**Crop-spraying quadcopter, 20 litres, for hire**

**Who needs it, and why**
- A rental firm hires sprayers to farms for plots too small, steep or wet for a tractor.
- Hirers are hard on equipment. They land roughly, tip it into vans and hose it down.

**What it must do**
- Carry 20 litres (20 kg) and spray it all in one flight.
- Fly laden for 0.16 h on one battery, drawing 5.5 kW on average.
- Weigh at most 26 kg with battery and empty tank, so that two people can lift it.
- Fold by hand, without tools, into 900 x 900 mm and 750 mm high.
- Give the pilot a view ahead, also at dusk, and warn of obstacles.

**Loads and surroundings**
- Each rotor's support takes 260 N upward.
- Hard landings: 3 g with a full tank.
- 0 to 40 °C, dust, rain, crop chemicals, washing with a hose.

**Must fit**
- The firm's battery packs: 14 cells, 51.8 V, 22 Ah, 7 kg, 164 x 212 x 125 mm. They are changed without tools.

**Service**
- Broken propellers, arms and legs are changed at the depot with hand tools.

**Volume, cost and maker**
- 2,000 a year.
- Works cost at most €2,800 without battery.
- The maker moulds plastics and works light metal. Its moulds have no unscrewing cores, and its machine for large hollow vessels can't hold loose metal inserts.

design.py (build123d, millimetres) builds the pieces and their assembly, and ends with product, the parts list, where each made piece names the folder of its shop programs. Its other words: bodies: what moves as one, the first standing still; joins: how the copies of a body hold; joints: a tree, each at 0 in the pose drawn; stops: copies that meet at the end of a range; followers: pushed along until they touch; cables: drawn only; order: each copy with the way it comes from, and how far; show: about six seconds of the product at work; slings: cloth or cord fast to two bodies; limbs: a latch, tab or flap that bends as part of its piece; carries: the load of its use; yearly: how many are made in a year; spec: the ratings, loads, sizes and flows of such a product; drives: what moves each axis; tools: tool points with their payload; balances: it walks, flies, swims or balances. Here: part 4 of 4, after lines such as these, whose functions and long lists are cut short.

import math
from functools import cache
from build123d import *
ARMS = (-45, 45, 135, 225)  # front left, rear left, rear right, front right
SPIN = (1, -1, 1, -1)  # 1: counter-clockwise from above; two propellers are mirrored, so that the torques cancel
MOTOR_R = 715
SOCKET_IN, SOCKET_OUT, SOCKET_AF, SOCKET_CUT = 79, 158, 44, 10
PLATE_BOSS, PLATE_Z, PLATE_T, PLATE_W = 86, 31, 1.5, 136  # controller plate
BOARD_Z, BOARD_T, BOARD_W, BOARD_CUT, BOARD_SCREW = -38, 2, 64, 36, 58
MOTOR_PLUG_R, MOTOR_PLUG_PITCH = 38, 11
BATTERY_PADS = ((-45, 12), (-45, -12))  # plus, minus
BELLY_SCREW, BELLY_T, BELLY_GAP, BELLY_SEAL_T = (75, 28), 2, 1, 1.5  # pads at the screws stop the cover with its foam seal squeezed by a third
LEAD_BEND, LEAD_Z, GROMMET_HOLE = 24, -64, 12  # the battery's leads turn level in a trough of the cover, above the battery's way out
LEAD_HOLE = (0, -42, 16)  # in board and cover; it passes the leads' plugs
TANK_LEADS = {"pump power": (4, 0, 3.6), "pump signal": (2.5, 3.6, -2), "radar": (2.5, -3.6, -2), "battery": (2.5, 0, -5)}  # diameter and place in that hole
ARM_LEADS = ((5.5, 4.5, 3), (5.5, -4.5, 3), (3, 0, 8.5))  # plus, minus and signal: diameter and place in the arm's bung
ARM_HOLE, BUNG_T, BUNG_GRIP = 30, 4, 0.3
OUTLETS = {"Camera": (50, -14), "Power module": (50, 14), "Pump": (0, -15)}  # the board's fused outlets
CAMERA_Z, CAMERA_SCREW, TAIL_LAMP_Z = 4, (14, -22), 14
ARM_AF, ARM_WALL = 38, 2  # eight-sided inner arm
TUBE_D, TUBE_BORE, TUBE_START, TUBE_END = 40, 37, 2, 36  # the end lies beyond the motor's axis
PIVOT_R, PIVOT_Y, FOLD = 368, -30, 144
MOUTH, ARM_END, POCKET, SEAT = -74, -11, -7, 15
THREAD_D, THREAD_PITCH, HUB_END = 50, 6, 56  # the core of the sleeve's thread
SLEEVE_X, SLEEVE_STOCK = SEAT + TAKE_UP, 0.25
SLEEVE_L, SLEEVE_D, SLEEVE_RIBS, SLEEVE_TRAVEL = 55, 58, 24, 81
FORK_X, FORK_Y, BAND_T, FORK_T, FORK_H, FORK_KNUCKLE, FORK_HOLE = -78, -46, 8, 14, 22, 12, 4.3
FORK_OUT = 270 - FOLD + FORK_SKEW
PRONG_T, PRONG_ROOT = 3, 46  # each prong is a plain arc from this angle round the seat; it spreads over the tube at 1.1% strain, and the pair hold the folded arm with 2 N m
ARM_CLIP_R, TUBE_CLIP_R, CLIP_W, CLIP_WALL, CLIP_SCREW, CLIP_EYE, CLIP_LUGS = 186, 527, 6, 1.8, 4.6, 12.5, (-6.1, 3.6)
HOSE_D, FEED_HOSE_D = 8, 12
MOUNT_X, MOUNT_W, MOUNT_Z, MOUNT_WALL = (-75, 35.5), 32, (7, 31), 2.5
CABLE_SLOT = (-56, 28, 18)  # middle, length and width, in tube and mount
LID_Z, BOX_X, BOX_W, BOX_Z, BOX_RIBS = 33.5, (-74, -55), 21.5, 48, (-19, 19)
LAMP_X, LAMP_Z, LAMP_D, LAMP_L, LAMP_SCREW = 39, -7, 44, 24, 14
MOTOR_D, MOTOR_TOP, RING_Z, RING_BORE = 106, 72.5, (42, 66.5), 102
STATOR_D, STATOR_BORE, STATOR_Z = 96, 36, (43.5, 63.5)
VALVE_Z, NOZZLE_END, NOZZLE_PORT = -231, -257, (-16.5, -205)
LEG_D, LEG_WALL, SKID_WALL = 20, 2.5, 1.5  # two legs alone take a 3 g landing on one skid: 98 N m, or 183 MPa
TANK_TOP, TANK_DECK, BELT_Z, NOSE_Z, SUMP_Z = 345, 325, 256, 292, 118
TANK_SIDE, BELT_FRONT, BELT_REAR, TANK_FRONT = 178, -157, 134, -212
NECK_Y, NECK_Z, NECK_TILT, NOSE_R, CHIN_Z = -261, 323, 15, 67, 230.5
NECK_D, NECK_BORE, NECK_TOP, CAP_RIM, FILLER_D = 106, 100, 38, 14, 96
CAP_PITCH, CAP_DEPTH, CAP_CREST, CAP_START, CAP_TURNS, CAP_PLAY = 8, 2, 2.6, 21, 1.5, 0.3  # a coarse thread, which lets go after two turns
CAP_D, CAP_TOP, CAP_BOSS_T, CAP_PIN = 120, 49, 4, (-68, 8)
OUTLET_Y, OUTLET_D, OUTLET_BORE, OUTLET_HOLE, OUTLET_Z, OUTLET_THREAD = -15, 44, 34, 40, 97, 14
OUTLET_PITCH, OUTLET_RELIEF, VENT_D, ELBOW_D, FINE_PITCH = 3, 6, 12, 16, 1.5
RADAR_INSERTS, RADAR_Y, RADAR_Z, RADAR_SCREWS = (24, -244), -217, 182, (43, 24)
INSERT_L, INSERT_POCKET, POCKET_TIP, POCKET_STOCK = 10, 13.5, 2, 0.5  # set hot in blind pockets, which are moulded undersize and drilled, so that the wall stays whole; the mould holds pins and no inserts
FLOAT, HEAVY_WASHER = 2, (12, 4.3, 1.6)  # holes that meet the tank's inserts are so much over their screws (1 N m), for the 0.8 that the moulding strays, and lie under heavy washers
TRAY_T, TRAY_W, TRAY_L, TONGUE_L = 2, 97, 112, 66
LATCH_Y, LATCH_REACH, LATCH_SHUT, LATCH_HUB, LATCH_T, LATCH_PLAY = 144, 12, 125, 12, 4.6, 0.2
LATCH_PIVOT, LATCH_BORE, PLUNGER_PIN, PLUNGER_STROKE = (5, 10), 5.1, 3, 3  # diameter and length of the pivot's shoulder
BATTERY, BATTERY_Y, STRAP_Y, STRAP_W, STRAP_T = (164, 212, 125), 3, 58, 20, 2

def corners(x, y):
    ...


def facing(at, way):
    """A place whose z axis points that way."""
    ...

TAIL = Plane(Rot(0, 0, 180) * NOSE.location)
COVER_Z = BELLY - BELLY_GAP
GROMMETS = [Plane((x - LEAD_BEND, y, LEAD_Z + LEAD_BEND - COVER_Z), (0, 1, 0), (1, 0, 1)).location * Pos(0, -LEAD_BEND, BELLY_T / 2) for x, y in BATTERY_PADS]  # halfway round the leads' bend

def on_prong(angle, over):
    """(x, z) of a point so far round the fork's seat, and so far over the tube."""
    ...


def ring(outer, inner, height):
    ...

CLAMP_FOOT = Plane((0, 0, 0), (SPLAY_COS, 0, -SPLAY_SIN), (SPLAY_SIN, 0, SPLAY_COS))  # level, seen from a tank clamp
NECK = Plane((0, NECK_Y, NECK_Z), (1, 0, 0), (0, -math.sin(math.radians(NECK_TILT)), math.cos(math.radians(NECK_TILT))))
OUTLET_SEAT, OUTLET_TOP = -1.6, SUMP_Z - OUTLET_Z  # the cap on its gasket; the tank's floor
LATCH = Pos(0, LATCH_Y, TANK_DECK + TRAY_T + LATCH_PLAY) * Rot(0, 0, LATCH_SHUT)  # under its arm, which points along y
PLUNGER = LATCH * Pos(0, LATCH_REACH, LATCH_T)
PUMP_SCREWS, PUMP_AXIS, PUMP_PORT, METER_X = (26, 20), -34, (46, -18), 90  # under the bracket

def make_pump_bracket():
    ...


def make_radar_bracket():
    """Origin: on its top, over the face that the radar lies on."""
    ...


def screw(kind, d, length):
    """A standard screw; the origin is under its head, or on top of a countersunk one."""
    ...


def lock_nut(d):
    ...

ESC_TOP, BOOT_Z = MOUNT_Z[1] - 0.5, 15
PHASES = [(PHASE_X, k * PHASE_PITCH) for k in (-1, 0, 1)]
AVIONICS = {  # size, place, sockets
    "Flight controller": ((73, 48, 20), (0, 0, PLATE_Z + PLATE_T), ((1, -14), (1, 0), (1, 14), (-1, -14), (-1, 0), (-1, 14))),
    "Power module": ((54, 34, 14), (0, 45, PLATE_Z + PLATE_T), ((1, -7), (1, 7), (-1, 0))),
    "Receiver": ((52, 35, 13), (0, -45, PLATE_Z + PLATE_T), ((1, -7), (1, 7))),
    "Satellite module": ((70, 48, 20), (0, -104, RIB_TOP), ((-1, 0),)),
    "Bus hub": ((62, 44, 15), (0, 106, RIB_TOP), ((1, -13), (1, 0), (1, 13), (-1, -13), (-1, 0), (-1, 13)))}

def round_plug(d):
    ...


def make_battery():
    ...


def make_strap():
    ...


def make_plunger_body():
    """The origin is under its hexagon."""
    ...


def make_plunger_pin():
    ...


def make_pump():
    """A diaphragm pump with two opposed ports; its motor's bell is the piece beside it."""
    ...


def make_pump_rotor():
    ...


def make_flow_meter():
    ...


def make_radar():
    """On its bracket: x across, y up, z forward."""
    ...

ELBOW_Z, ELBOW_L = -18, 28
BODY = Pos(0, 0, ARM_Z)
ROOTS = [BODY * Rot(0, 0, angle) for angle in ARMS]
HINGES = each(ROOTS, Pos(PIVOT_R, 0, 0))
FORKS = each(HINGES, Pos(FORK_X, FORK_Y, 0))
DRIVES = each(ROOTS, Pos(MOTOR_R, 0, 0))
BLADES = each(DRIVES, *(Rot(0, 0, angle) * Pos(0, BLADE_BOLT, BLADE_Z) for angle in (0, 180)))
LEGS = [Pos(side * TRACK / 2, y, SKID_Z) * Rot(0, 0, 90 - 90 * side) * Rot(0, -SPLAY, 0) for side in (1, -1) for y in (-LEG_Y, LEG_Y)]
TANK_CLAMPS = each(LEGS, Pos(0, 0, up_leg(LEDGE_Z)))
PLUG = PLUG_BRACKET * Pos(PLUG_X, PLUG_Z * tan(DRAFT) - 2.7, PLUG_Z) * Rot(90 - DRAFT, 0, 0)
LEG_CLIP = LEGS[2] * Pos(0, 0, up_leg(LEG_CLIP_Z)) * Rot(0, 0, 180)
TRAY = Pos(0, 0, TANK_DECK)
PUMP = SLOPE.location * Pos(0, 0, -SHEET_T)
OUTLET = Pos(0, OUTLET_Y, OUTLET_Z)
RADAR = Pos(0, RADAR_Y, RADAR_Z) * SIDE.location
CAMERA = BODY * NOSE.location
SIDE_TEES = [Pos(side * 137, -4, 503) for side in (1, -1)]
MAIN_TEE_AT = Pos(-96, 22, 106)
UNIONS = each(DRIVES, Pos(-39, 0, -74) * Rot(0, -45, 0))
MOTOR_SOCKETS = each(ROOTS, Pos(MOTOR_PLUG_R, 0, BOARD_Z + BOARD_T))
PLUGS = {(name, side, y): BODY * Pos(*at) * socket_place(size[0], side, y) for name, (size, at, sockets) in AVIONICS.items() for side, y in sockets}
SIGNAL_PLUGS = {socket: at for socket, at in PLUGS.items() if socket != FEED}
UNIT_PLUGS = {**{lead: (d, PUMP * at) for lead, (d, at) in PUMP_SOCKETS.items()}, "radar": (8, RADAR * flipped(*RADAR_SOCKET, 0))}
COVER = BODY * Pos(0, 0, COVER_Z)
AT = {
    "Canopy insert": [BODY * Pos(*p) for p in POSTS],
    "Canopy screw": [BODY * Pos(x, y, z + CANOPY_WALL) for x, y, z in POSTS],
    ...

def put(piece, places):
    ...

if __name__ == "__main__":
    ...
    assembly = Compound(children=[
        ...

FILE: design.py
        PLUNGER * make_plunger_body(),  # Plunger body-1
        PLUNGER * make_plunger_pin(),  # Plunger pin-1
        TRAY * Pos(0, BATTERY_Y, TRAY_T) * make_battery(),  # Battery-1
        *put(make_strap(), AT["Battery strap"]),  # Battery strap
        PUMP * make_pump_bracket(),  # Pump bracket-1
        PUMP * make_pump(),  # Pump-1
        PUMP * facing((0, 22.5, PUMP_AXIS), (0, 1, 0)) * make_pump_rotor(),  # Pump rotor-1
        PUMP * Pos(METER_X, PUMP_PORT[1], 0) * Rot(0, 0, 90) * make_flow_meter(),  # Flow meter-1
        *put(screw("ISO7380", 4, 8), AT["Pump screw"]),  # Pump screw
        *put(ring(*HEAVY_WASHER), AT["Bracket washer"]),  # Bracket washer
        *put(screw("ISO7380", 4, 12), AT["Bracket screw"]),  # Bracket screw
        Pos(0, RADAR_Y, CHIN_Z) * make_radar_bracket(),  # Radar bracket-1
        RADAR * make_radar(),  # Radar-1
        *put(screw("ISO7380", 4, 14), AT["Radar screw"]),  # Radar screw
        *put(lock_nut(4), AT["Radar nut"]),  # Radar nut
        UNIT_PLUGS["pump power"][1] * round_plug(12),  # Sealed power plug-1
        *put(round_plug(8), AT["Sealed signal plug"]),  # Sealed signal plug
    ])

# ================================================================ product
def made(material, finish, **more):
    return {"material": material, "finish": finish, **more}


def unit(name, grams, finish="black plastic", material="PA6-GF30", **more):
    return {"bought": name, "grams": grams, "finish": finish, "material": material, **more}


def standard(name, finish="stainless steel"):
    return {"bought": name, "finish": finish}


def thread(male, d, pitch, start, end):
    return {"male": male, "d": d, "pitch": pitch, "from": list(start), "to": list(end)}


def tapped(d, pitch, places, start, end):
    return [thread(False, d, pitch, (x, y, start), (x, y, end)) for x, y in places]


NYLON, ANODISED, PAINTED = ("PA6-GF30", "#262628 plastic"), "#242426 paint", ("aluminium A380", "#262628 paint")
# The bell's fan drives 4.6 L/s through the stator at 2600 rpm, which with the case takes 4.4 W/K. Loaded hover, 4.4 N m and 150 W of loss, warms it by 35 K, and 5.5 N m by 53 K.
MOTOR = "frameless brushless outrunner motor 9620, 100 KV, 36 slots 42 poles, 14S, 5.5 N m (58 A) rated with cooling air, 10 N m peak"
PUMP_UNIT = "brushless motor with its driver and a diaphragm pump head, 44 to 61 V, 60 W, 5 L/min, 12 mm ports"
CAMERA_UNIT = "pilot's camera with two LED lamps and a sealing pad on its back, 12 to 72 V, 6 W, with a lead for video and the lamps' switch"
NOZZLE = "spray nozzle with 8 mm push-in port, strainer, anti-drip diaphragm, bayonet cap and fan tip 110-02"
PLUNGER_UNIT = "indexing plunger M6 with a knurled knob, 3 mm pin, 3 mm stroke, spring of 4 to 10 N, stainless"
UNION_UNIT, TEE_UNIT = "push-in union, 8 mm hose", "push-in tee, 8 mm hose"
MOTOR_CONNECTOR, BATTERY_CONNECTOR = "keyed power connector XT90, 90 A, 120 A peak", "anti-spark battery connector AS150U, 150 A, 280 A peak, with four signal pins"

MADE = {
    "Centre body": made(*NYLON), "Canopy": made("ASA", "#ee1c1c plastic"), "Belly cover": made(*NYLON), "Canopy seal": made("foam", "black foam"),  # closed-cell EPDM
    "Belly seal": made("foam", "black foam"), "Lead bung": made("rubber EPDM", "black rubber"), "Arm bung": made("rubber EPDM", "black rubber"),
    "Controller plate": made("aluminium 5052-H32", ANODISED), "Distribution board": made("FR4", "green"), "Tail lens": made("PC", "clear"),
    "Inner arm": made("aluminium 6061-T6", ANODISED), "Root collar": made("rubber EPDM", "black rubber"),
    "Fixed hinge half": made(*NYLON), "Pivot bush": made("brass C360", "brass"),
    "Moving hinge half": made(*NYLON), "Lock sleeve": made(*NYLON),
    "Fork band": made(*NYLON), "Stowage fork": made(*NYLON), "Arm hose clip": made("PA6", NYLON[1]), "Tube hose clip": made("PA6", NYLON[1]), "Leg clip": made("PA6", NYLON[1]),
    "Motor mount": made(*PAINTED), "Mount lid": made(*PAINTED), "Tube clamp": made(*PAINTED), "Motor base": made(*PAINTED), "Motor bell": made(*PAINTED),
    "Motor shaft": made("stainless steel 303", "stainless steel"), "Bearing spacer": made("aluminium 6061-T6", "aluminium"), "Lamp lens": made("PC", "clear"),
    "Propeller hub": made("aluminium 6061-T6", ANODISED), "Hub top plate": made("aluminium 6061-T6", ANODISED), "Hub tie bar": made("aluminium 6061-T6", ANODISED),
    "Blade bush": made("stainless steel 303", "stainless steel"),
    "Blade CW": made("PA6-GF30", "#38383a plastic"), "Blade CCW": made("PA6-GF30", "#38383a plastic"),
    "Nozzle foot": made(*NYLON), "Nozzle rod": made("aluminium 6061-T6", ANODISED),
    "Leg socket": made(*NYLON), "Leg": made("aluminium 6061-T6", ANODISED), "Tank clamp": made(*NYLON), "Skid": made("aluminium 6061-T6", ANODISED), "Tee half": made(*NYLON),
    "Skid sleeve": made("foam", "black foam"), "Plug bracket": made(*NYLON),
    "Tank": made("HDPE", "#f2f2f2 plastic"),
    "Filler neck": made("HDPE", "#f2f2f2 plastic"),
    "Outlet neck": made("HDPE", "#f2f2f2 plastic", threads=[thread(True, OUTLET_D, OUTLET_PITCH, (0, 0, 0), (0, 0, OUTLET_THREAD))]),
    "Filler cap": made("PP", NYLON[1]),
    "Cap gasket": made("rubber EPDM", "black rubber"), "Cap tether": made("TPE", "black rubber"),
    "Outlet cap": made("PP", "#f2f2f2 plastic", threads=[thread(False, OUTLET_D, OUTLET_PITCH, (0, 0, OUTLET_SEAT), (0, 0, OUTLET_THREAD)), thread(False, ELBOW_D, FINE_PITCH, (0, 0, -10), (0, 0, OUTLET_SEAT))]),
    "Outlet gasket": made("rubber EPDM", "black rubber"),
    "Battery tray": made("aluminium 5052-H32", ANODISED), "Pump bracket": made("aluminium 5052-H32", ANODISED), "Radar bracket": made("aluminium 5052-H32", ANODISED),
    "Tray keeper": made("aluminium 5052-H32", ANODISED), "Tray latch": made("aluminium 6061-T6", ANODISED),
}
STANDARD = {
    "ISO7380 M3x8": ["Canopy screw", "Band screw"], "ISO7380 M3x14": ["Plug screw"], "ISO7380 M3x20": ["Nozzle screw"], "ISO7380 M3x25": ["Rod screw", "Cap pin"], "ISO7380 M3x30": ["Tee screw"],
    "ISO7380 M4x8": ["Hinge screw", "Pump screw"], "ISO7380 M4x10": ["Arm screw", "Lid screw"], "ISO7380 M4x12": ["Bracket screw"], "ISO7380 M4x14": ["Radar screw", "Keeper screw"], "ISO7380 M6x45": ["Tank screw"],
    "ISO4762 M2.5x6": ["Lens screw"], "ISO4762 M3x10": ["Foot screw"], "ISO4762 M3x16": ["Collar screw"], "ISO4762 M4x12": ["Hub screw"], "ISO4762 M4x20": ["Clamp screw"], "ISO4762 M4x35": ["Motor screw"],
    "ISO4762 M4x50": ["Fork bolt"], "ISO4762 M5x65": ["Pivot bolt"], "ISO7380 M6x30": ["Blade bolt"], "ISO10642 M5x55": ["Tube bolt"],
    "TAPPING 2.2x9.5": ["Clip screw"], "TAPPING 2.9x9.5": ["Plate screw", "Board screw", "Belly screw", "Camera screw"], "TAPPING 3.9x13": ["Socket screw"],
    "ISO10511 M3": ["Rod nut", "Nozzle nut", "Collar nut", "Tee nut", "Cap pin nut", "Plug nut"], "ISO10511 M4": ["Fork nut", "Radar nut"], "ISO7040 M5": ["Pivot nut", "Tube nut"], "ISO7040 M6": ["Tank nut"],
    "BEARING 6001": ["Bearing outer ring", "Bearing inner ring"]}
BOUGHT = {
    "Canopy insert": standard("INSERT M3x5", "brass"), "Bracket washer": unit("heavy washer DIN 7349 M4, 12 x 1.6, stainless", 1.25, "stainless steel", "stainless steel 304"),
    "Flight controller": unit("flight controller with gyros and barometer, 5 V, 3 W", 87, ANODISED, "aluminium"),
    "Power module": unit("power module, 11 to 65 V in, 5 V and 12 V out, 3 A, with fuse", 41, ANODISED, "aluminium"),
    "Receiver": unit("radio receiver 2.4 GHz with data and video link and built-in aerials, 5 V, 4 W", 25, "dark grey plastic", "ABS"),
    "Satellite module": unit("satellite receiver with compass and built-in patch aerial, CAN, 12 V, 2 W", 110, ANODISED, "aluminium"),
    "Bus hub": unit("CAN bus hub, 12 V, 1 W", 50, ANODISED, "aluminium"), "Signal plug": unit("keyed signal plug, 2.54 mm", 1),
    "Feed plug": unit("keyed power connector XT30, 15 A, cable half", 1, "yellow plastic", "PA6"),
    "Sealed power plug": unit("moulded-on keyed plug M12, IP67, 63 V, 12 A", 12), "Sealed signal plug": unit("moulded-on keyed plug M8, IP67, four poles", 5),
    "Motor socket": unit(MOTOR_CONNECTOR + ", board half", 7, "yellow plastic", "PA6"), "Motor plug": unit(MOTOR_CONNECTOR + ", cable half", 8, "yellow plastic", "PA6"),
    "Battery socket": unit(BATTERY_CONNECTOR + ", panel half", 22, "#d8b020 plastic", "PA6"), "Battery plug": unit(BATTERY_CONNECTOR + ", cable half", 20, "#d8b020 plastic", "PA6"),
    "Grommet": unit("rubber grommet for a 12 mm hole, 12 x 8, 2 mm panel", 0.95, "black rubber", "rubber", flexible=True),
    "Camera": unit(CAMERA_UNIT, 70, "#303032 plastic", "ABS"), "Camera lens": unit(CAMERA_UNIT, 1, "#9098b8 plastic", "glass"), "Camera lamp": unit(CAMERA_UNIT, 1, "#e8e0c8 plastic", "PC"),
    "Tail lamp": unit("status lamp, three-colour LED 5 mm with leads, 5 V", 1, "clear", "PC"),
    "Outer tube": unit("roll-wrapped woven carbon tube 40 x 37, cut and drilled", 105, "#2c2c2c plastic", "carbon fibre"),
    "Stator": unit(MOTOR, 440, "steel", "laminated silicon steel"), "Windings": unit(MOTOR, 210, "copper", "copper"), "Magnet ring": unit(MOTOR, 230, "#262628 paint", "steel ring with neodymium magnets"),
    "Speed controller": unit("potted field-oriented speed controller on an aluminium plate, 14S, 80 A, 120 A peak, with soft start, CAN throttle and current report, and 12 V lamp output", 110, material="epoxy"),
    "Phase plug": unit("sealed three-pole motor plug, 5.5 mm bullets, 120 A peak", 12, material="PA6"),
    "Wave washer": unit("wave spring washer for bearing 6001, 27.6 x 23 x 0.3, 40 N", 0.43, "bright steel", "spring steel", flexible=True),
    "Circlip": unit("shaft circlip DIN 471 12 x 1, groove 11.5 x 1.1", 0.5, "blackened spring steel", "spring steel", flexible=True),
    "Arm lamp": unit("LED lamp module 12 V 1 W", 2, "white plastic", "aluminium"), "Blade washer": unit("thrust washer ISO 6525, 12 x 24 x 1.5, PTFE on a stainless back", 3.5, "dark grey plastic", "stainless steel 316"),
    "Blade spring": unit("disc spring DIN 2093 C, 25 x 12.2 x 0.7, 600 N, stainless", 2.05, "stainless steel", "stainless spring steel 301", flexible=True),
    "Sleeve O-ring": {**standard("ORING 40x1.5", "black rubber"), "material": "rubber EPDM"}, "Bolt sleeve": unit("round spacer M5 x 36, bore 5.3, outside 8, nylon", 1.2, "white plastic", "PA6"),
    "Nozzle body": unit(NOZZLE, 28, material="acetal (POM)"), "Nozzle cap": unit(NOZZLE, 6, "#22c018 plastic", "acetal (POM)"),
    "Hose union": unit(UNION_UNIT, 7), "Union ring": unit(UNION_UNIT, 0.5, "#1848d8 plastic", "acetal (POM)"), "Side tee": unit(TEE_UNIT, 12), "Side tee ring": unit(TEE_UNIT, 0.5, "#1848d8 plastic", "acetal (POM)"),
    "Main tee": unit("push-in reducing tee, 12 mm to two 8 mm hoses", 20),
    "Outlet elbow": unit("push-in elbow M16 x 1.5 with its O-ring, 12 mm hose, swivelling", 30, threads=[thread(True, ELBOW_D, FINE_PITCH, (0, 0, 0), (0, 0, 8))]),
    "Small insert": unit("barbed and knurled heat-set insert M4 x 10 for polyethylene, with a countersunk head, 7 over the barbs, for a 6.5 hole", 2.2, "brass", "brass", threads=tapped(4, 0.7, [(0, 0)], 0, -INSERT_L)),
    "Tank spacer": unit("aluminium round spacer M6 x 30, plain, outside 12", 6.6, "aluminium", "aluminium"), "Tank washer": unit("large or penny washer M6, 25 x 1.5, stainless", 5.4, "stainless steel", "stainless steel 304"),
    "Strainer": unit("filler strainer basket 95 mm, 50 mesh", 20, "white plastic", "PP"),
    "Cap vent": unit("one-way tank vent M12 x 1.5 x 10 with its seal and an FKM duckbill that opens inward at 5 mbar, 10 L/min", 3, NYLON[1], "PA6", threads=[thread(True, VENT_D, FINE_PITCH, (0, 0, 0), (0, 0, -10))]),
    "Breather": unit("pressure-equalising breather plug M12 x 1.5 x 10 with its seal and a water- and oil-repellent mesh, 10 L/min at 3 mbar", 3, NYLON[1], "PA6",
                     threads=[thread(True, VENT_D, FINE_PITCH, (0, 0, 0), (0, 0, -10))]),
    "Vent nut": unit("counter nut M12 x 1.5 for glands and vents, 17 across flats", 1, threads=tapped(VENT_D, FINE_PITCH, [(0, 0)], 0, -5)),
    "Keeper spacer": unit("aluminium round spacer M4 x 2.5, plain, outside 8", 0.24, "aluminium", "aluminium"),
    "Latch pivot": unit("shoulder screw after ISO 7379, 5 x 10, M4, stainless", 4.2, "stainless steel", "stainless steel 304", threads=[thread(True, 4, 0.7, (0, 0, 0), (0, 0, -8))]),
    "Plunger body": unit(PLUNGER_UNIT, 1.9, "blackened stainless steel", "stainless steel 303", threads=[thread(True, 6, 1, (0, 0, 0), (0, 0, 0.1 - LATCH_T))]),
    "Plunger pin": unit(PLUNGER_UNIT, 5, "blackened stainless steel", "stainless steel 303"),
    "Battery": unit("lithium polymer battery in a hard case, 14S, 51.8 V, 22 Ah, 25 C, with protection board, thermistor, and a current sensor that reports by a CAN lead beside its two power leads", 7000, "#3c3e42 plastic", "ABS"),
    "Battery strap": unit("hook-and-loop strap 20 mm with buckle", 15, "black fabric", "fabric"),
    "Pump": unit(PUMP_UNIT, 300, threads=tapped(4, 0.7, corners(*PUMP_SCREWS), 0, -8)), "Pump rotor": unit(PUMP_UNIT, 70, ANODISED, "steel"),
    "Flow meter": unit("turbine flow meter, 12 mm hose, 5 V", 45, "white plastic", "acetal (POM)", threads=tapped(4, 0.7, [(0, 10), (0, -10)], 0, -8)),
    "Radar": unit("obstacle radar 24 GHz, CAN, 12 V, 2 W", 110, "#303032 plastic", "PC"),
}
PIECES = {
    **{name: {"folder": name.lower().replace(" ", "_"), **piece} for name, piece in MADE.items()},
    **{name: standard(size) for size, names in STANDARD.items() for name in names}, **BOUGHT}


ARM_NAMES = ("front left", "rear left", "rear right", "front right")
EACH_ARM = range(len(ARMS))
AT.update({"Bearing inner ring": AT["Bearing outer ring"]})


def every(*names):
    return [f"{name}-{n + 1}" for name in names for n in range(len(AT.get(name, [0])))]


def of_arm(k, *names):
    """The copies of these pieces that belong to arm k."""
    count = {name: len(AT.get(name, ARMS)) // len(ARMS) for name in names}
    return [f"{name}-{k * count[name] + n + 1}" for name in names for n in range(count[name])]


def blade_copy(k, n):
    return f"Blade {'CCW' if SPIN[k] > 0 else 'CW'}-{2 * SPIN[:k].count(SPIN[k]) + n + 1}"


def point(frame, *p):
    return [round(v, 3) for v in (frame * Pos(*p)).position]

def heading(frame, *way):
    return [round(v, 6) for v in (frame * Pos(Vector(*way).normalized())).position - frame.position]


X, Y, Z, BACK, DOWNWARD = (1, 0, 0), (0, 1, 0), (0, 0, 1), (-1, 0, 0), (0, 0, -1)
FORWARD, WORLD = (0, -1, 0), Location()

# ---------------------------------------------------------------- what moves
BLADE_RANGE, FORK_RANGE, BLADE_STOWED = (-115, 110), (-6, FORK_OUT), 86
SLEEVE_TURN = 360 * SLEEVE_TRAVEL / THREAD_PITCH
ROTOR_RPM, PUMP_RPM = 4000, 3000
bodies, joints, stops, drives, limbs, followers = {"frame": ["Centre body-1"], "pump rotor": ["Pump rotor-1"]}, [], [], [], [], []


def stowed(k):
    """Blades laid inboard, sleeve run off, and the fork swung out."""
    name = ARM_NAMES[k]
    return {f"{name} blade 1": BLADE_STOWED, f"{name} blade 2": -BLADE_STOWED, f"{name} sleeve": SLEEVE_TURN, f"{name} fork": FORK_OUT}


for k, name in enumerate(ARM_NAMES):
    arm, rotor = f"{name} arm", f"{name} rotor"
    bodies[arm] = [f"Clip screw-{k + 5}", *of_arm(
        k, "Moving hinge half", "Outer tube", "Tube bolt", "Bolt sleeve", "Tube nut", "Tube hose clip", "Motor mount", "Mount lid", "Tube clamp", "Motor base", "Stator", "Windings", "Speed controller",
        "Phase plug", "Bearing outer ring", "Wave washer", "Clamp screw", "Motor screw", "Lid screw", "Arm lamp", "Lamp lens", "Lens screw", "Nozzle foot", "Foot screw", "Nozzle rod", "Rod screw", "Rod nut",
        "Nozzle body", "Nozzle cap", "Nozzle screw", "Nozzle nut", "Hose union", "Union ring")]
    bodies[rotor] = of_arm(k, "Magnet ring", "Motor bell", "Motor shaft", "Bearing inner ring", "Bearing spacer", "Circlip", "Propeller hub", "Hub screw", "Blade bush", "Blade washer", "Blade spring",
                           "Hub top plate", "Hub tie bar", "Blade bolt")
    bodies[f"{name} sleeve"], bodies[f"{name} fork"] = of_arm(k, "Lock sleeve", "Sleeve O-ring"), of_arm(k, "Stowage fork")
    joints += [
        {"name": f"{name} fold", "type": "hinge", "on": "frame", "moves": arm, "at": point(HINGES[k], 0, PIVOT_Y, 0), "axis": DOWNWARD, "range": [0, FOLD], "after": stowed(k),
         "holds_by": of_arm(k, "Lock sleeve", "Fixed hinge half")},  # folded, the fork and 3.5 N m of friction set at the pivot's lock nut hold it to 0.9 g
        {"name": f"{name} sleeve", "type": "screw", "on": arm, "moves": f"{name} sleeve", "at": point(HINGES[k], SLEEVE_X, 0, 0), "axis": heading(HINGES[k], *X), "pitch": THREAD_PITCH,
         "range": [0, SLEEVE_TURN], "comes_out": True, "holds_by": of_arm(k, "Sleeve O-ring", "Outer tube")},  # it leaves its thread after some two turns and then slides
        {"name": f"{name} fork", "type": "hinge", "on": "frame", "moves": f"{name} fork", "at": point(FORKS[k], 0, 0, 0), "axis": Z, "range": FORK_RANGE, "holds_by": of_arm(k, "Stowage fork", "Fork band")},
        {"name": rotor, "type": "hinge", "on": arm, "moves": rotor, "at": point(DRIVES[k], 0, 0, MOTOR_TOP), "axis": [0, 0, SPIN[k]]}]
    stops += [{"joint": f"{name} fold", "at": 0, "between": of_arm(k, "Moving hinge half", "Fixed hinge half")},
              {"joint": f"{name} sleeve", "at": 0, "between": of_arm(k, "Lock sleeve", "Fixed hinge half")},
              {"joint": f"{name} fork", "at": FORK_OUT, "between": of_arm(k, "Stowage fork", "Fork band")},
              {"joint": f"{name} fold", "at": FOLD, "between": of_arm(k, "Outer tube", "Stowage fork")}]
    drives += [{"joint": rotor, "by": of_arm(k, "Stator", "Magnet ring"), "rated": 5.5, "peak": 10, "speed": 6 * ROTOR_RPM}]
    for prong, side in ((f"{name} upper prong", 1), (f"{name} lower prong", -1)):  # they spring over the folded tube
        x, z = on_prong(PRONG_ROOT, PRONG_T / 2)
        low, high = sorted((side * z, side * 30))
        limbs += [{"name": prong, "of": f"Stowage fork-{k + 1}", "box": [[x - 40, -FORK_T, low], [x, FORK_T, high]],
                   "at": point(FORKS[k], x, 0, side * z), "axis": heading(FORKS[k], 0, side, 0), "range": [0, 5.8]}]
        followers += [{"joint": prong, "between": [prong, *of_arm(k, "Outer tube")], "toward": -1}]
    for n in (0, 1):
        blade_name = f"{name} blade {n + 1}"
        bodies[blade_name] = [blade_copy(k, n)]
        joints += [{"name": blade_name, "type": "hinge", "on": rotor, "moves": blade_name, "at": point(BLADES[2 * k + n], 0, 0, 0), "axis": Z,
                    "range": sorted(SPIN[k] * end for end in BLADE_RANGE), "holds_by": [of_arm(k, "Blade washer")[2 * n + 1], blade_copy(k, n)]}]
joints += [{"name": "pump", "type": "hinge", "on": "frame", "moves": "pump rotor", "at": point(PUMP, 0, 22.5, PUMP_AXIS), "axis": heading(PUMP, *Y)}]
drives += [{"joint": "pump", "by": ["Pump-1", "Pump rotor-1"], "rated": 0.2, "peak": 0.4, "speed": 6 * PUMP_RPM}]
bodies["filler cap"] = every("Filler cap", "Cap gasket", "Cap vent", "Vent nut")
joints += [{"name": "filler cap", "type": "screw", "on": "frame", "moves": "filler cap", "at": point(NECK.location, 0, 0, CAP_TOP), "axis": heading(NECK.location, *Z), "pitch": CAP_PITCH,
            "range": [0, 360 * (NECK_TOP - CAP_RIM) / CAP_PITCH], "comes_out": True, "holds_by": ["Cap gasket-1", "Filler neck-1"]}]
bodies["tray latch"], bodies["latch plunger"] = ["Tray latch-1", "Plunger body-1"], ["Plunger pin-1"]
joints += [{"name": "tray latch", "type": "hinge", "on": "frame", "moves": "tray latch", "at": point(LATCH, 0, 0, 0), "axis": DOWNWARD, "after": {"latch plunger": PLUNGER_STROKE},
            "holds_by": ["Plunger pin-1", "Battery tray-1"]},  # turned aft, it lets the tray go with the battery on it
           {"name": "latch plunger", "type": "slide", "on": "tray latch", "moves": "latch plunger", "at": point(PLUNGER, 0, 0, 0), "axis": Z, "range": [0, PLUNGER_STROKE]}]
slings = [["Cap tether-1", "frame", "filler cap"]]  # a soft strap, whose eye swivels under the vent's head

# ---------------------------------------------------------------- what holds
# Screws into metal are bought with a dry locking patch; all other machine screws have lock nuts.
# Tees and unions hang on their hoses, which the clips carry.
joins = [
    *([copy, "Centre body-1", "press"] for copy in every("Canopy insert")),  # set hot
    *([copy, "Centre body-1", "glue"] for copy in every("Tail lamp", "Tail lens")),
    *([f"{name}-1", "Controller plate-1" if at[2] > PLATE_Z else "Centre body-1", "glue"] for name, (_, at, _) in AVIONICS.items()),  # on adhesive foam pads
    *([copy, f"{name}-1", "press"] for copy, (name, _, _) in zip(every("Signal plug"), SIGNAL_PLUGS)), ["Battery plug-1", "Battery socket-1", "press"],  # plugged by hand
    ["Feed plug-1", "Power module-1", "press"], ["Sealed power plug-1", "Pump-1", "press"],
    *([copy, f"{name}-1", "press"] for copy, name in zip(every("Sealed signal plug"), ("Pump", "Pump", "Radar"))), ["Lead bung-1", "Belly cover-1", "press"],
    *([copy, "Tank-1", "press"] for copy in every("Small insert")),  # set hot
    ["Filler neck-1", "Tank-1", "weld"], ["Outlet neck-1", "Tank-1", "weld"],
    ["Plug bracket-1", "Leg-4", "clamp"], ["Leg clip-1", "Leg-3", "clamp"], ["Strainer-1", "Filler neck-1", "rests"],
    *([strap, "Battery-1", "tie"] for strap in every("Battery strap")),  # drawn tight through the buckle and closed by hook and loop
    *([sleeve, f"Skid-{n // 2 + 1}", "press"] for n, sleeve in enumerate(every("Skid sleeve")))]  # stretched on
for k in EACH_ARM:
    joins += [[copy, *of_arm(k, other), how] for name, other, how in (
        ("Root collar", "Inner arm", "press"), ("Arm bung", "Inner arm", "press"), ("Motor plug", "Motor socket", "press"),  # stretched on, and plugged by hand
        ("Outer tube", "Moving hinge half", "glue"), ("Pivot bush", "Fixed hinge half", "press"), ("Arm hose clip", "Inner arm", "clamp"), ("Tube hose clip", "Outer tube", "clamp"), ("Tube clamp", "Outer tube", "clamp"), ("Motor mount", "Outer tube", "clamp"),
        ("Stator", "Motor base", "glue"), ("Magnet ring", "Motor bell", "glue"), ("Motor shaft", "Motor bell", "press"), ("Bearing inner ring", "Motor shaft", "press"),
        ("Speed controller", "Motor mount", "glue"),  # bedded all over in heat-conducting silicone, which also seals its boot
        ("Phase plug", "Motor base", "glue"), ("Phase plug", "Speed controller", "press"), ("Arm lamp", "Tube clamp", "glue"),
        ("Leg socket", "Leg", "clamp"), ("Tank clamp", "Leg", "clamp"), ("Tee half", "Leg", "clamp")) for copy in of_arm(k, name)]
    joins += [[*of_arm(k, "Motor socket"), "Distribution board-1", "solder"], [of_arm(k, "Bearing outer ring")[0], *of_arm(k, "Motor base"), "glue"]]


# ---------------------------------------------------------------- order of assembly
def step(copies, way, travel, frame=WORLD):
    return {"put": copies if isinstance(copies, list) else [copies], "from": heading(frame, *way), "travel": travel}


def along_axes(copies, travel):
    """Screws, nuts and inserts, each along its own axis; those that are parallel go in one step."""
    steps = {}
    for copy in copies:
        name, _, n = copy.rpartition("-")
        steps.setdefault((name, *heading(AT[name][int(n) - 1], *Z)), []).append(copy)
    return [{"put": together, "from": way, "travel": travel} for (_, *way), together in steps.items()]


def group(name, first, steps, way, travel, frame=WORLD):
    return [{"group": name, "steps": [{"put": first if isinstance(first, list) else [first]}, *steps]}, step(f"@{name}", way, travel, frame)]


def arm_steps(k):
    name, at = ARM_NAMES[k], HINGES[k]

    def fit(piece, way, travel):
        return step(of_arm(k, *piece.split(" + ")), way, travel, at)

    def fasten(*pieces, travel=30):
        return along_axes(of_arm(k, *pieces), travel)

    lower, upper = ([outer, inner] for outer, inner in zip(of_arm(k, "Bearing outer ring"), of_arm(k, "Bearing inner ring")))
    # Bell, shaft and magnet ring are spun and balanced to 5 g mm (G6.3) in two planes, with compound in the bell's cells and on the ledge under the magnets.
    bell = group(f"{name} bell", of_arm(k, "Motor bell"), [fit("Motor shaft", Z, 50), fit("Magnet ring", DOWNWARD, 40)], Z, 50)
    # The rotor is pressed down on its guide pin, with the anvil under the lower inner ring. Then the motor is turned over, and the drive is closed from its foot.
    drive = group(f"{name} drive", of_arm(k, "Motor base"), [
        step(lower, DOWNWARD, 20), fit("Bearing spacer", Z, 30), fit("Wave washer", Z, 20), step(upper, Z, 20), fit("Stator + Windings + Phase plug", Z, 40), *bell, fit("Circlip", DOWNWARD, 10),
        fit("Mount lid", DOWNWARD, 30), fit("Speed controller", DOWNWARD, 30), fit("Motor mount", DOWNWARD, 30), *fasten("Motor screw", travel=50), *fasten("Lid screw")], Z, 40)
    nozzle = group(f"{name} nozzle", of_arm(k, "Nozzle rod"), [
        fit("Nozzle body + Nozzle cap", DOWNWARD, 30), *fasten("Nozzle screw", "Nozzle nut"), fit("Nozzle foot", Z, 30), *fasten("Rod screw", "Rod nut")], DOWNWARD, 20)
    tube = group(f"{name} bare tube", of_arm(k, "Outer tube"), [fit("Bolt sleeve", BACK, 20)], X, 70, at)
    outer = group(f"{name} tube", of_arm(k, "Moving hinge half"), [*tube, *fasten("Tube bolt", "Tube nut", travel=60)], FORWARD, 80, at)
    sleeve = {"group": f"{name} lock", "steps": [{"put": of_arm(k, "Lock sleeve")}, fit("Sleeve O-ring", BACK, 60)]}
    screw_on = {"put": [f"@{name} lock"], "path": [[far * v for v in heading(at, *X)] for far in (30, 360)], "lead": THREAD_PITCH, "at": point(at, SLEEVE_X, 0, 0)}
    union = {"put": of_arm(k, "Hose union", "Union ring"), "path": [[60 * v for v in heading(at, *Y)], [0, 0, -450]]}
    return [*group(f"{name} arm", of_arm(k, "Inner arm"), [
        fit("Arm hose clip", BACK, 120), *along_axes([f"Clip screw-{k + 1}"], 30), fit("Root collar", BACK, 100), fit("Arm bung", BACK, 20), fit("Fork band", X, 90), *fasten("Band screw"),
        fit("Fixed hinge half", X, 80), *(step(bush, way, 20) for bush, way in zip(of_arm(k, "Pivot bush"), (Z, DOWNWARD))), *fasten("Hinge screw"),
        fit("Stowage fork", FORWARD, 30), *fasten("Fork bolt", "Fork nut", travel=60),
        *outer, *fasten("Pivot bolt", "Pivot nut", travel=80), sleeve, screw_on, fit("Tube hose clip", X, 260), *along_axes([f"Clip screw-{k + 5}"], 30),
        *drive, fit("Tube clamp", DOWNWARD, 60), *fasten("Clamp screw"), fit("Arm lamp", X, 20), fit("Lamp lens", X, 20), *fasten("Lens screw"), *nozzle,
        *(step(copy, DOWNWARD, 30) for copy in of_arm(k, "Foot screw"))], X, 100, at),
        *fasten("Arm screw"), fit("Motor plug", Z, 70), union]


def gear_steps():
    """The legs' sockets are screwed on while the belly is clear, and each leg goes in with its clamps on it."""
    steps = [step([f"Leg socket-{n + 1}" for n in range(len(LEGS))], DOWNWARD, 20), *along_axes(every("Socket screw"), 20)]
    for n, (leg, more) in enumerate(zip(LEGS, ([], [], ["Leg clip-1"], ["Plug bracket-1"]))):
        nut = step(f"Tank nut-{n + 1}", BACK, 40, TANK_CLAMPS[n] * CLAMP_FOOT.location)
        steps += group(f"leg {n + 1}", f"Leg-{n + 1}", [*(step(copy, Z, 280, leg) for copy in (f"Tank clamp-{n + 1}", *more)), nut], DOWNWARD, 70, leg)
    steps += [*along_axes(every("Clip screw")[-1:], 20), *along_axes(every("Collar screw", "Collar nut"), 25), step("Battery socket-1", Z, 30, PLUG), *along_axes(every("Plug screw", "Plug nut"), 20)]
    steps += [step(f"Tee half-{2 * n + 2}", BACK, 30, leg) for n, leg in enumerate(LEGS)] + [step(f"Skid-{n + 1}", X, 40, LEGS[2 * n]) for n in (0, 1)]
    steps += [step(f"Tee half-{2 * n + 1}", X, 30, leg) for n, leg in enumerate(LEGS)] + along_axes(every("Tee screw", "Tee nut"), 45)
    return steps + [step(copy, Z, 200, at) for copy, at in zip(every("Skid sleeve"), AT["Skid sleeve"])]


def tank_steps():
    """The tank is fitted out aside, and hung between the legs from below."""
    pump = group("pump", "Pump bracket-1", [step(["Pump-1", "Pump rotor-1"], DOWNWARD, 20, PUMP), step("Flow meter-1", DOWNWARD, 20, PUMP), *along_axes(every("Pump screw"), 20)], DOWNWARD, 30, PUMP)
    radar = group("radar", "Radar bracket-1", [step("Radar-1", FORWARD, 50), *along_axes(every("Radar screw", "Radar nut"), 40)], DOWNWARD, 120)
    steps = [*along_axes(every("Small insert"), 20), step("Filler neck-1", Z, 30, NECK.location), step("Outlet neck-1", DOWNWARD, 20),
             *group("outlet", "Outlet cap-1", [step("Outlet gasket-1", Z, 30)], DOWNWARD, 30), step("Outlet elbow-1", DOWNWARD, 20), *pump, *radar, *along_axes(every("Bracket washer", "Bracket screw"), 70),
             step("Battery tray-1", Z, 60), *along_axes(every("Keeper spacer"), 40), step("Tray keeper-1", Z, 40), *along_axes(every("Keeper screw"), 40),
             *group("latch", "Tray latch-1", [step(["Plunger body-1", "Plunger pin-1"], Z, 20)], Z, 30), step("Latch pivot-1", Z, 30)]
    return [*group("tank", "Tank-1", steps, DOWNWARD, 120), step(every("Tank spacer"), DOWNWARD, 110), *along_axes(every("Tank washer", "Tank screw"), 80),
            step("Sealed power plug-1", BACK, 20), *along_axes(every("Sealed signal plug"), 15)]


def filler_steps():
    at = NECK.location
    build, screw_on = group("cap", "Filler cap-1", [step(copy, way, 60, at) for copy, way in (("Cap gasket-1", DOWNWARD), ("Cap tether-1", Z), ("Cap vent-1", Z), ("Vent nut-1", DOWNWARD))], Z, 40, at)
    return [step("Strainer-1", Z, 90, at), build, {**screw_on, "lead": CAP_PITCH, "at": point(at, 0, 0, 0)}, step("Cap pin-1", X, 40), step("Cap pin nut-1", BACK, 20)]


def propeller_steps(k):
    """Blades are weighed at root and tip, and paired within 100 g mm. The built propeller is balanced on an arbor in its pilot to 15 g mm (1 N in hover), and stays together from then on."""
    lower, upper = (of_arm(k, "Blade washer")[n::2] for n in (0, 1))
    stack = [of_arm(k, "Blade bush"), lower, [blade_copy(k, 0), blade_copy(k, 1)], upper, *(of_arm(k, name) for name in ("Blade spring", "Hub top plate", "Hub tie bar"))]
    steps = [*(step(copies, Z, 40) for copies in stack), *along_axes(of_arm(k, "Blade bolt"), 40)]
    return [*group(f"{ARM_NAMES[k]} propeller", of_arm(k, "Propeller hub"), steps, Z, 20), *along_axes(of_arm(k, "Hub screw"), 40)]


order = [
    {"put": ["Centre body-1"]}, *along_axes(every("Canopy insert"), 40),
    *group("board", "Distribution board-1", [step([f"Motor socket-{k + 1}" for k in EACH_ARM], Z, 20)], DOWNWARD, 40), *along_axes(every("Board screw"), 30),
    # On the bench, the battery's leads are threaded through the cover's grommets and soldered to board and socket.
    *group("belly", "Belly cover-1", [*along_axes(every("Grommet"), 8), step("Lead bung-1", DOWNWARD, 10), step("Breather-1", DOWNWARD, 20), step("Vent nut-2", Z, 20), step("Belly seal-1", Z, 10)], DOWNWARD, 20),
    *along_axes(every("Belly screw"), 20),
    step(every("Camera", "Camera lens", "Camera lamp"), Z, 30, CAMERA), *along_axes(every("Camera screw"), 50),
    step("Tail lamp-1", DOWNWARD, 10, TAIL.location), step("Tail lens-1", Z, 20, TAIL.location),
    *gear_steps(), *tank_steps(), *(s for k in EACH_ARM for s in arm_steps(k)),
    step("Controller plate-1", Z, 40), *along_axes(every("Plate screw"), 40), step(every(*AVIONICS), Z, 40), *along_axes(every("Signal plug"), 12), step("Feed plug-1", X, 12),
    step("Canopy seal-1", Z, 50), step("Canopy-1", Z, 60), *along_axes(every("Canopy screw"), 40),
    step("Main tee-1", DOWNWARD, 60), *(step([f"Side tee-{n + 1}", *every("Side tee ring")[3 * n:3 * n + 3]], (side, 0, 0), 100) for n, side in enumerate((1, -1))),
    *filler_steps(),
    *(s for k in EACH_ARM for s in propeller_steps(k)),
    {"put": ["Battery-1"], "path": [[0, 0, 15], [0, 360, 0]]}, {"put": every("Battery strap"), "in_place": "threaded"}, step("Battery plug-1", Z, 40, PLUG)]


# ---------------------------------------------------------------- cables and hoses
def run(frame, *stations, body="frame"):
    """(point, direction) stations, given in a frame."""
    return [[body, point(frame, *p), heading(frame, *way)] for p, way in stations]


def cable(d, finish, *runs):
    return {"d": d, "finish": finish, "through": [station for stations in runs for station in stations]}


def backward(stations):
    return [[body, p, [-v for v in way]] for body, p, way in reversed(stations)]


def from_plug(*socket):
    return run(PLUGS[socket], ((0, 0, 5), Z))


def to_plug(*socket):
    return backward(from_plug(*socket))


def to_unit(lead):
    d, at = UNIT_PLUGS[lead]
    return run(at, ((0, 0, 2.2 * d + 3), DOWNWARD), ((0, 0, 2.2 * d), DOWNWARD))


RED, BLACK, CLEAR = "red rubber", "black rubber", "clear"
BOARD_TOP = BOARD_Z + BOARD_T


COIL_R, COIL_PITCH, COIL_TURNS = 10, 64, 4


def through_arm(k, y, z):
    """From the well, through the bung at (y, z), to the speed controller. The lead is heat-set to a coil in the inner arm, which pays out the 75 mm that the fold asks, and draws them back.
    At the hinge the three leads share a braided sleeve."""
    arm, quarters, over = f"{ARM_NAMES[k]} arm", 4 * COIL_TURNS, (z - ARM_LEADS[0][2]) * 0.6
    spokes = {n: Vector(0, y, over).normalized().rotate(Axis.X, 90 * n) * COIL_R * min(1, (min(n, quarters - n) + 2) / 5) for n in range(1, quarters)}
    coil = [((SOCKET_IN + 12 + n * COIL_PITCH / 4, p.Y, p.Z), (COIL_PITCH / math.tau, -p.Z, p.Y)) for n, p in spokes.items()]
    return [*run(ROOTS[k], ((SOCKET_IN - BUNG_T, y, z), X), ((SOCKET_IN, y, z), X), *coil, ((PIVOT_R + ARM_END, y, over + 4), X)), *run(HINGES[k], ((SEAT - 4, y, over + 7.5), X), body=arm),
            *run(DRIVES[k], ((-100, y, over - 4), X), ((CABLE_SLOT[0] - 1 - 2.4 * over, y, BOOT_Z), (0.4, 0, 1)), body=arm)]


def arm_cables(k):
    arm, side, row = f"{ARM_NAMES[k]} arm", (1, 1, -1, -1)[k], (-1, 1, 1, -1)[k]
    power = [cable(d, colour, run(MOTOR_SOCKETS[k], ((0, way * MOTOR_PLUG_PITCH / 2, 22), Z), ((17.5, way * 5, 39), X)), through_arm(k, *place)) for way, colour, (d, *place) in zip((1, -1), (RED, BLACK), ARM_LEADS)]
    signal = cable(ARM_LEADS[2][0], "grey rubber", from_plug("Flight controller", side, row * 14), run(BODY, ((side * 55, row * 17, 27), DOWNWARD), ((side * 44, row * 34, 10), (0, row, -0.2))), through_arm(k, *ARM_LEADS[2][1:]))
    phases = [cable(4.5, BLACK, run(DRIVES[k], ((x, y, ESC_TOP), Z), ((x, y, LID_Z + 4), Z), ((x - 1.5, y, STATOR_Z[0]), Z), body=arm)) for x, y in PHASES]
    lamp = cable(2, BLACK, run(DRIVES[k], ((CABLE_SLOT[0] + 9, 0, BOOT_Z), DOWNWARD), ((-36, 0, 5), X), ((LAMP_X - 4, 0, LAMP_Z + 6), X), ((LAMP_X + 3, 0, LAMP_Z + 2.5), (1, 0, -1.5)), body=arm))
    return [*power, signal, *phases, lamp]


def arm_hoses(k):
    arm, row, tee = f"{ARM_NAMES[k]} arm", (-1, 1, 1, -1)[k], SIDE_TEES[k // 2]
    side, (x, top) = math.copysign(1, tee.position.X), NOZZLE_PORT
    line = cable(HOSE_D, CLEAR, run(tee, ((0, row * 8, 0), (0, row, 0)), ((0, row * 26, 0), (0, row, 0))), run(BODY, ((side * 130.5, row * 80, -43), (-side * 0.25, row, 0)), ((side * 122, row * 106, -39), (-side * 0.08, row, 0.3))),
                 run(ROOTS[k], ((ARM_CLIP_R, 0, -ARM_AF / 2 - CLIP_EYE), X), ((ARM_CLIP_R + 30, 0, -ARM_AF / 2 - CLIP_EYE), X), ((PIVOT_R - 30, -8, -44), X)),
                 run(ROOTS[k], ((PIVOT_R + 50, -8, -43), X), ((TUBE_CLIP_R - 5, 0, -TUBE_D / 2 - CLIP_EYE), X), ((TUBE_CLIP_R + 5, 0, -TUBE_D / 2 - CLIP_EYE), X), ((MOTOR_R - 105, 0, -38), X), body=arm),
                 run(UNIONS[k], ((0, 0, 24), DOWNWARD), ((0, 0, 5), DOWNWARD), body=arm))
    drop = cable(HOSE_D, CLEAR, run(UNIONS[k], ((0, 0, -5), DOWNWARD), ((0, 0, -20), DOWNWARD), body=arm), run(DRIVES[k], ((x, 0, -109), DOWNWARD), ((x, 0, top - 12), DOWNWARD), body=arm))
    return [line, drop]


def riser(n, side):
    """From the main tee up the tank's side to a side tee."""
    under = [((0, 28, 104), X), ((120, 20, 130), (1, -0.2, 0.8))] if side > 0 else [((-158, 20, 126), (-0.7, -0.1, 0.7))]
    y = SIDE_TEES[n].position.Y
    return cable(HOSE_D, CLEAR, run(MAIN_TEE_AT, ((side * 8, 0, 0), (side, 0, 0)), ((side * 26, 0, 0), (side, 0, 0))),
                 run(WORLD, *under, ((side * (TANK_SIDE + 7), y, BELT_Z - 14), Z), ((side * 154, y, TANK_TOP), (-side * 0.3, 0, 1))), run(SIDE_TEES[n], ((0, 0, -40), Z), ((0, 0, -8), Z)))


def out_of_belly(lead):
    """Through the board and the belly's bung."""
    (_, u, v), (x, y, _) = TANK_LEADS[lead], LEAD_HOLE
    return run(BODY, ((x + u, y + v, BOARD_TOP + 6), DOWNWARD), ((x + u, y + v, COVER_Z - BELLY_T - 1), DOWNWARD))


def down_the_leg(lead):
    """From the belly, above the battery's way out, through the leg clip to the tank's underside."""
    (u, v), y, eye = (at / 2 for at in TANK_LEADS[lead][1:]), LEAD_HOLE[1], -LEG_D / 2 - CLIP_EYE
    return [*out_of_belly(lead), *run(BODY, ((-16, y - 8 + 2 * v, LEAD_Z + u), (-1, -0.6, 0)), ((-80, -92 + v, LEAD_Z + u), (-1, -0.2, 0))), *run(WORLD, ((-124, -94 + v, 444 + u), (-0.6, 0, -1))),
            *run(LEG_CLIP, ((u, eye + v, 20), DOWNWARD), ((u, eye + v, -20), DOWNWARD)), *run(WORLD, ((-190 - u, -90 + v, 235), DOWNWARD), ((-150, -90 + v, 170 - u), (1, 0, -0.7)))]


def from_hub(side, socket, lead):
    """From the bus hub past the plate into the well."""
    u, v = (at / 2 for at in TANK_LEADS[lead][1:])
    return [*from_plug("Bus hub", side, socket), *run(BODY, ((side * 56 + u, 76, 38 + v), FORWARD), ((side * 56 + u, 28 + v, 24), (0, -0.5, -1)), ((side * 20, -14 + v, 2 + u), (-side, -1, -0.3)))]


PACK_LEADS, SIGNAL_PINS = Pos(-44, BATTERY_Y + BATTERY[1] / 2, TANK_DECK + TRAY_T + 76), -5  # where the leads leave the battery, and the signal pins' place across its plug


def battery_leads(n, colour):
    way, (x, y) = (1, -1)[n], BATTERY_PADS[n]
    pack = cable(8, colour, run(PACK_LEADS, ((0, 0, way * 7), Y)), run(PLUG, ((0, way * 7, 39), DOWNWARD), ((0, way * 7, 29), DOWNWARD)))
    craft = cable(8, colour, run(PLUG, ((0, way * 7, -14), DOWNWARD)), run(WORLD, ((-112, y + 9, 438), (0, -0.5, 1))), run(BODY, ((-86, y, LEAD_Z), X), ((x - LEAD_BEND, y, LEAD_Z), X)),
                  run(COVER * GROMMETS[n], ((0, 0, -BELLY_T / 2), Z)), run(BODY, ((x, y, LEAD_Z + LEAD_BEND), Z), ((x, y, BOARD_Z), Z)))
    return [pack, craft]


# Rails
#   51.8 V (58.8 V full): battery, 105 A in loaded hover -> anti-spark plug (it is the main switch) -> two 6 AWG leads -> distribution board.
#     The drives have no fuse, as none may cut out in flight. The battery measures the whole current and each speed controller its own;
#     from their reports the flight controller holds the sum to 150 A, and to the plug's 280 A peak for 10 s, so that no more than two drives are at their peak at once.
#     four XT90 sockets, 26 A in hover and 95 A peak each -> two 10 AWG leads in each arm -> speed controller (120 A peak) -> three 12 AWG phase leads -> windings
#     pump outlet, fused 5 A -> twin lead down the front right leg -> M12 plug -> the pump's own driver (60 W)
#     camera outlet, fused 2 A -> camera and its lamps (6 W)
#     power module outlet, fused 2 A -> XT30 plug, which fits no other socket -> power module
#   12 V, 3 A from the power module: bus hub -> satellite module, radar. 12 V from each speed controller -> arm lamp.
#   5 V, 3 A from the power module: flight controller -> receiver; bus hub -> flow meter, tail lamp.
# Signals
#   flight controller - a CAN lead in each arm (throttle out, current back) - speed controller, which infers the rotor's position: no encoder, no brake.
#   camera - video and lamp switch - receiver, which sends the video on to the pilot.
#   CAN bus: flight controller - power module - bus hub - satellite module (with the compass, far from the heavy leads), radar, and the battery:
#     a four-core lead from the hub to the signal pins of the panel socket, and the pack's own from those of its plug to its protection board.
#     The hub also reads the flow meter and sets the pump's speed.
#   There is no stop button: the pilot disarms through the receiver, or pulls the battery's plug.
#   The flight controller refuses to start the drives until a height limit and a fence round the plot are set.
#   The flight controller's barometer reads the outside air through the breather in the belly cover, and the gap round the distribution board.
# Liquid
#   tank outlet -> 12 mm hose -> flow meter -> pump -> main tee -> two 8 mm risers -> side tees -> four arm lines -> unions -> nozzles
cables = [
    *battery_leads(0, RED), *battery_leads(1, BLACK), *(c for k in EACH_ARM for c in arm_cables(k)),
    cable(4, BLACK, run(BODY, ((*OUTLETS["Power module"], BOARD_TOP), Z), ((57, 4, 20), Z), ((54, 22, 43), Y)), to_plug("Power module", 1, -7)),
    cable(3, BLACK, from_plug("Power module", -1, 0), run(BODY, ((-56, 26, 46), FORWARD)), to_plug("Flight controller", -1, 0)),
    cable(3, BLACK, from_plug("Receiver", 1, 7), run(BODY, ((56, -22, 46), Y)), to_plug("Flight controller", 1, 0)),
    cable(3, BLACK, from_plug("Receiver", 1, -7), run(BODY, ((44, -66, 41), FORWARD), ((39, -124, 38), (-0.3, -1, 0)), ((14, -143, 28), (-0.5, -0.4, -1))), run(CAMERA, ((CAMERA_SCREW[0] - 3, CAMERA_Z + 1, 0), Z))),
    cable(3, BLACK, from_plug("Power module", 1, 7), run(BODY, ((48, 74, 38), Y)), to_plug("Bus hub", 1, -13)),
    cable(3, BLACK, from_plug("Satellite module", -1, 0), run(BODY, ((-73, -64, 36), Y), ((-73, 70, 36), Y)), to_plug("Bus hub", -1, 13)),
    cable(2, BLACK, from_plug("Bus hub", 1, 13), run(BODY, ((44, 128, 34), Y), ((16, 141, 30), (-1, 0.3, -0.4))), run(BODY * TAIL.location, ((0, TAIL_LAMP_Z, -5.3), Z))),
    cable(3.5, BLACK, run(BODY, ((*OUTLETS["Camera"], BOARD_TOP), Z), ((57, -28, 26), (0, -0.4, 1)), ((50, -62, 38), FORWARD), ((41, -126, 33), (-0.35, -1, 0)), ((19, -143, 22), (-0.5, -0.4, -1))),
          run(CAMERA, ((CAMERA_SCREW[0] + 2, CAMERA_Z, 0), Z))),
    cable(TANK_LEADS["pump power"][0], BLACK, run(BODY, ((*OUTLETS["Pump"], BOARD_TOP), Z), ((*OUTLETS["Pump"], BOARD_TOP + 14), Z), ((0, -27, BOARD_TOP + 26), FORWARD)), down_the_leg("pump power"),
          run(WORLD, ((-122, -20, 146), Y), ((-112, 100, 147), (0.2, 1, 0))), to_unit("pump power")),
    cable(TANK_LEADS["pump signal"][0], BLACK, from_hub(-1, -13, "pump signal"), down_the_leg("pump signal"), run(WORLD, ((-116, -20, 141), Y), ((-104, 104, 141), (0.2, 1, -0.1))), to_unit("pump signal")),
    cable(TANK_LEADS["radar"][0], BLACK, from_hub(-1, 0, "radar"), down_the_leg("radar"), run(WORLD, ((-70, -156, 152), (0.8, -1, 0))), to_unit("radar")),
    cable(TANK_LEADS["battery"][0], BLACK, from_hub(1, 0, "battery"), out_of_belly("battery"), run(BODY, ((-14, -44, LEAD_Z), (-1, 0.4, 0)), ((-86, -24, LEAD_Z), BACK)),
          run(WORLD, ((-118, -8, 436), (0, 0.6, -1))), run(PLUG, ((SIGNAL_PINS, 0, -14), Z))),
    cable(TANK_LEADS["battery"][0], BLACK, run(PACK_LEADS, ((-8, 0, 0), Y)), run(PLUG, ((SIGNAL_PINS, 0, 36), DOWNWARD), ((SIGNAL_PINS, 0, 29), DOWNWARD))),
    cable(2.5, BLACK, backward(to_unit("meter")), run(PUMP, ((METER_X - 12, 12, -18), X), ((METER_X, PUMP_PORT[1] + 13.5, -16), FORWARD))),
    cable(FEED_HOSE_D, CLEAR, run(OUTLET, ((10, 0, ELBOW_Z - 10), X), ((ELBOW_L + 30, 0, ELBOW_Z - 10), X)), run(WORLD, ((168, 56, 100), (0, 1, 0.4))),
          run(PUMP, ((METER_X + 32, PUMP_PORT[1], PUMP_AXIS), BACK), ((METER_X + 14, PUMP_PORT[1], PUMP_AXIS), BACK))),
    cable(FEED_HOSE_D, CLEAR, run(PUMP, ((METER_X - 14, PUMP_PORT[1], PUMP_AXIS), BACK), ((PUMP_PORT[0] - 16, PUMP_PORT[1], PUMP_AXIS), BACK))),
    cable(FEED_HOSE_D, CLEAR, run(PUMP, ((16 - PUMP_PORT[0], PUMP_PORT[1], PUMP_AXIS), BACK), ((-PUMP_PORT[0] - 2, PUMP_PORT[1], PUMP_AXIS), BACK)), run(MAIN_TEE_AT, ((0, 40, 0), FORWARD), ((0, 8, 0), FORWARD))),
    riser(0, 1), riser(1, -1), *(c for k in EACH_ARM for c in arm_hoses(k))]

LOOSENED = {joint: value for k in EACH_ARM for joint, value in stowed(k).items()}
show = [
    {"move": LOOSENED, "seconds": 1}, {"move": {f"{name} fold": FOLD for name in ARM_NAMES}, "seconds": 1.2},
    {"move": {f"{name} fold": 0 for name in ARM_NAMES}, "seconds": 1.2}, {"move": dict.fromkeys(LOOSENED, 0), "seconds": 1},
    {"light": True, "seconds": 0.3}, {"move": {"pump": 1440, **{f"{name} rotor": 1350 for name in ARM_NAMES}}, "seconds": 3, "steady": True}]

product = {
    "name": "Crop-spraying quadcopter, 20 litres", "yearly": 2000, "pieces": PIECES, "bodies": bodies, "joins": joins, "joints": joints, "stops": stops, "drives": drives,
    "limbs": limbs, "followers": followers, "slings": slings, "cables": cables, "order": order, "show": show, "balances": True,
    "tools": [{"on": "Tank-1", "at": [0, OUTLET_Y, BELT_Z], "payload_kg": 20}],
    "carries": [{"on": ["Tank-1"], "newtons": 270}],  # liquid and battery
    "spec": {"grams": 23300,  # an estimate: with the battery, and the tank empty
             "volts": 51.8, "watts": 5500, "run_hours": 0.16,
             "flows": [{"of": "water", "bar": 0.03, "in": [0, OUTLET_Y, SUMP_Z + 20], "out": point(OUTLET, ELBOW_L - 2, 0, ELBOW_Z - 10), "bore": 9},
                       {"of": "water", "bar": 3, "in": point(DRIVES[0], NOZZLE_PORT[0], 0, NOZZLE_PORT[1] - 2), "out": point(DRIVES[0], 0, 0, NOZZLE_END - 20), "bore": 1}],
             "loads": [{"on": f"Motor mount-{k + 1}", "newtons": 260, "way": Z, "at": point(DRIVES[k], 0, 0, MOUNT_Z[1])} for k in EACH_ARM]},  # peak thrust
}
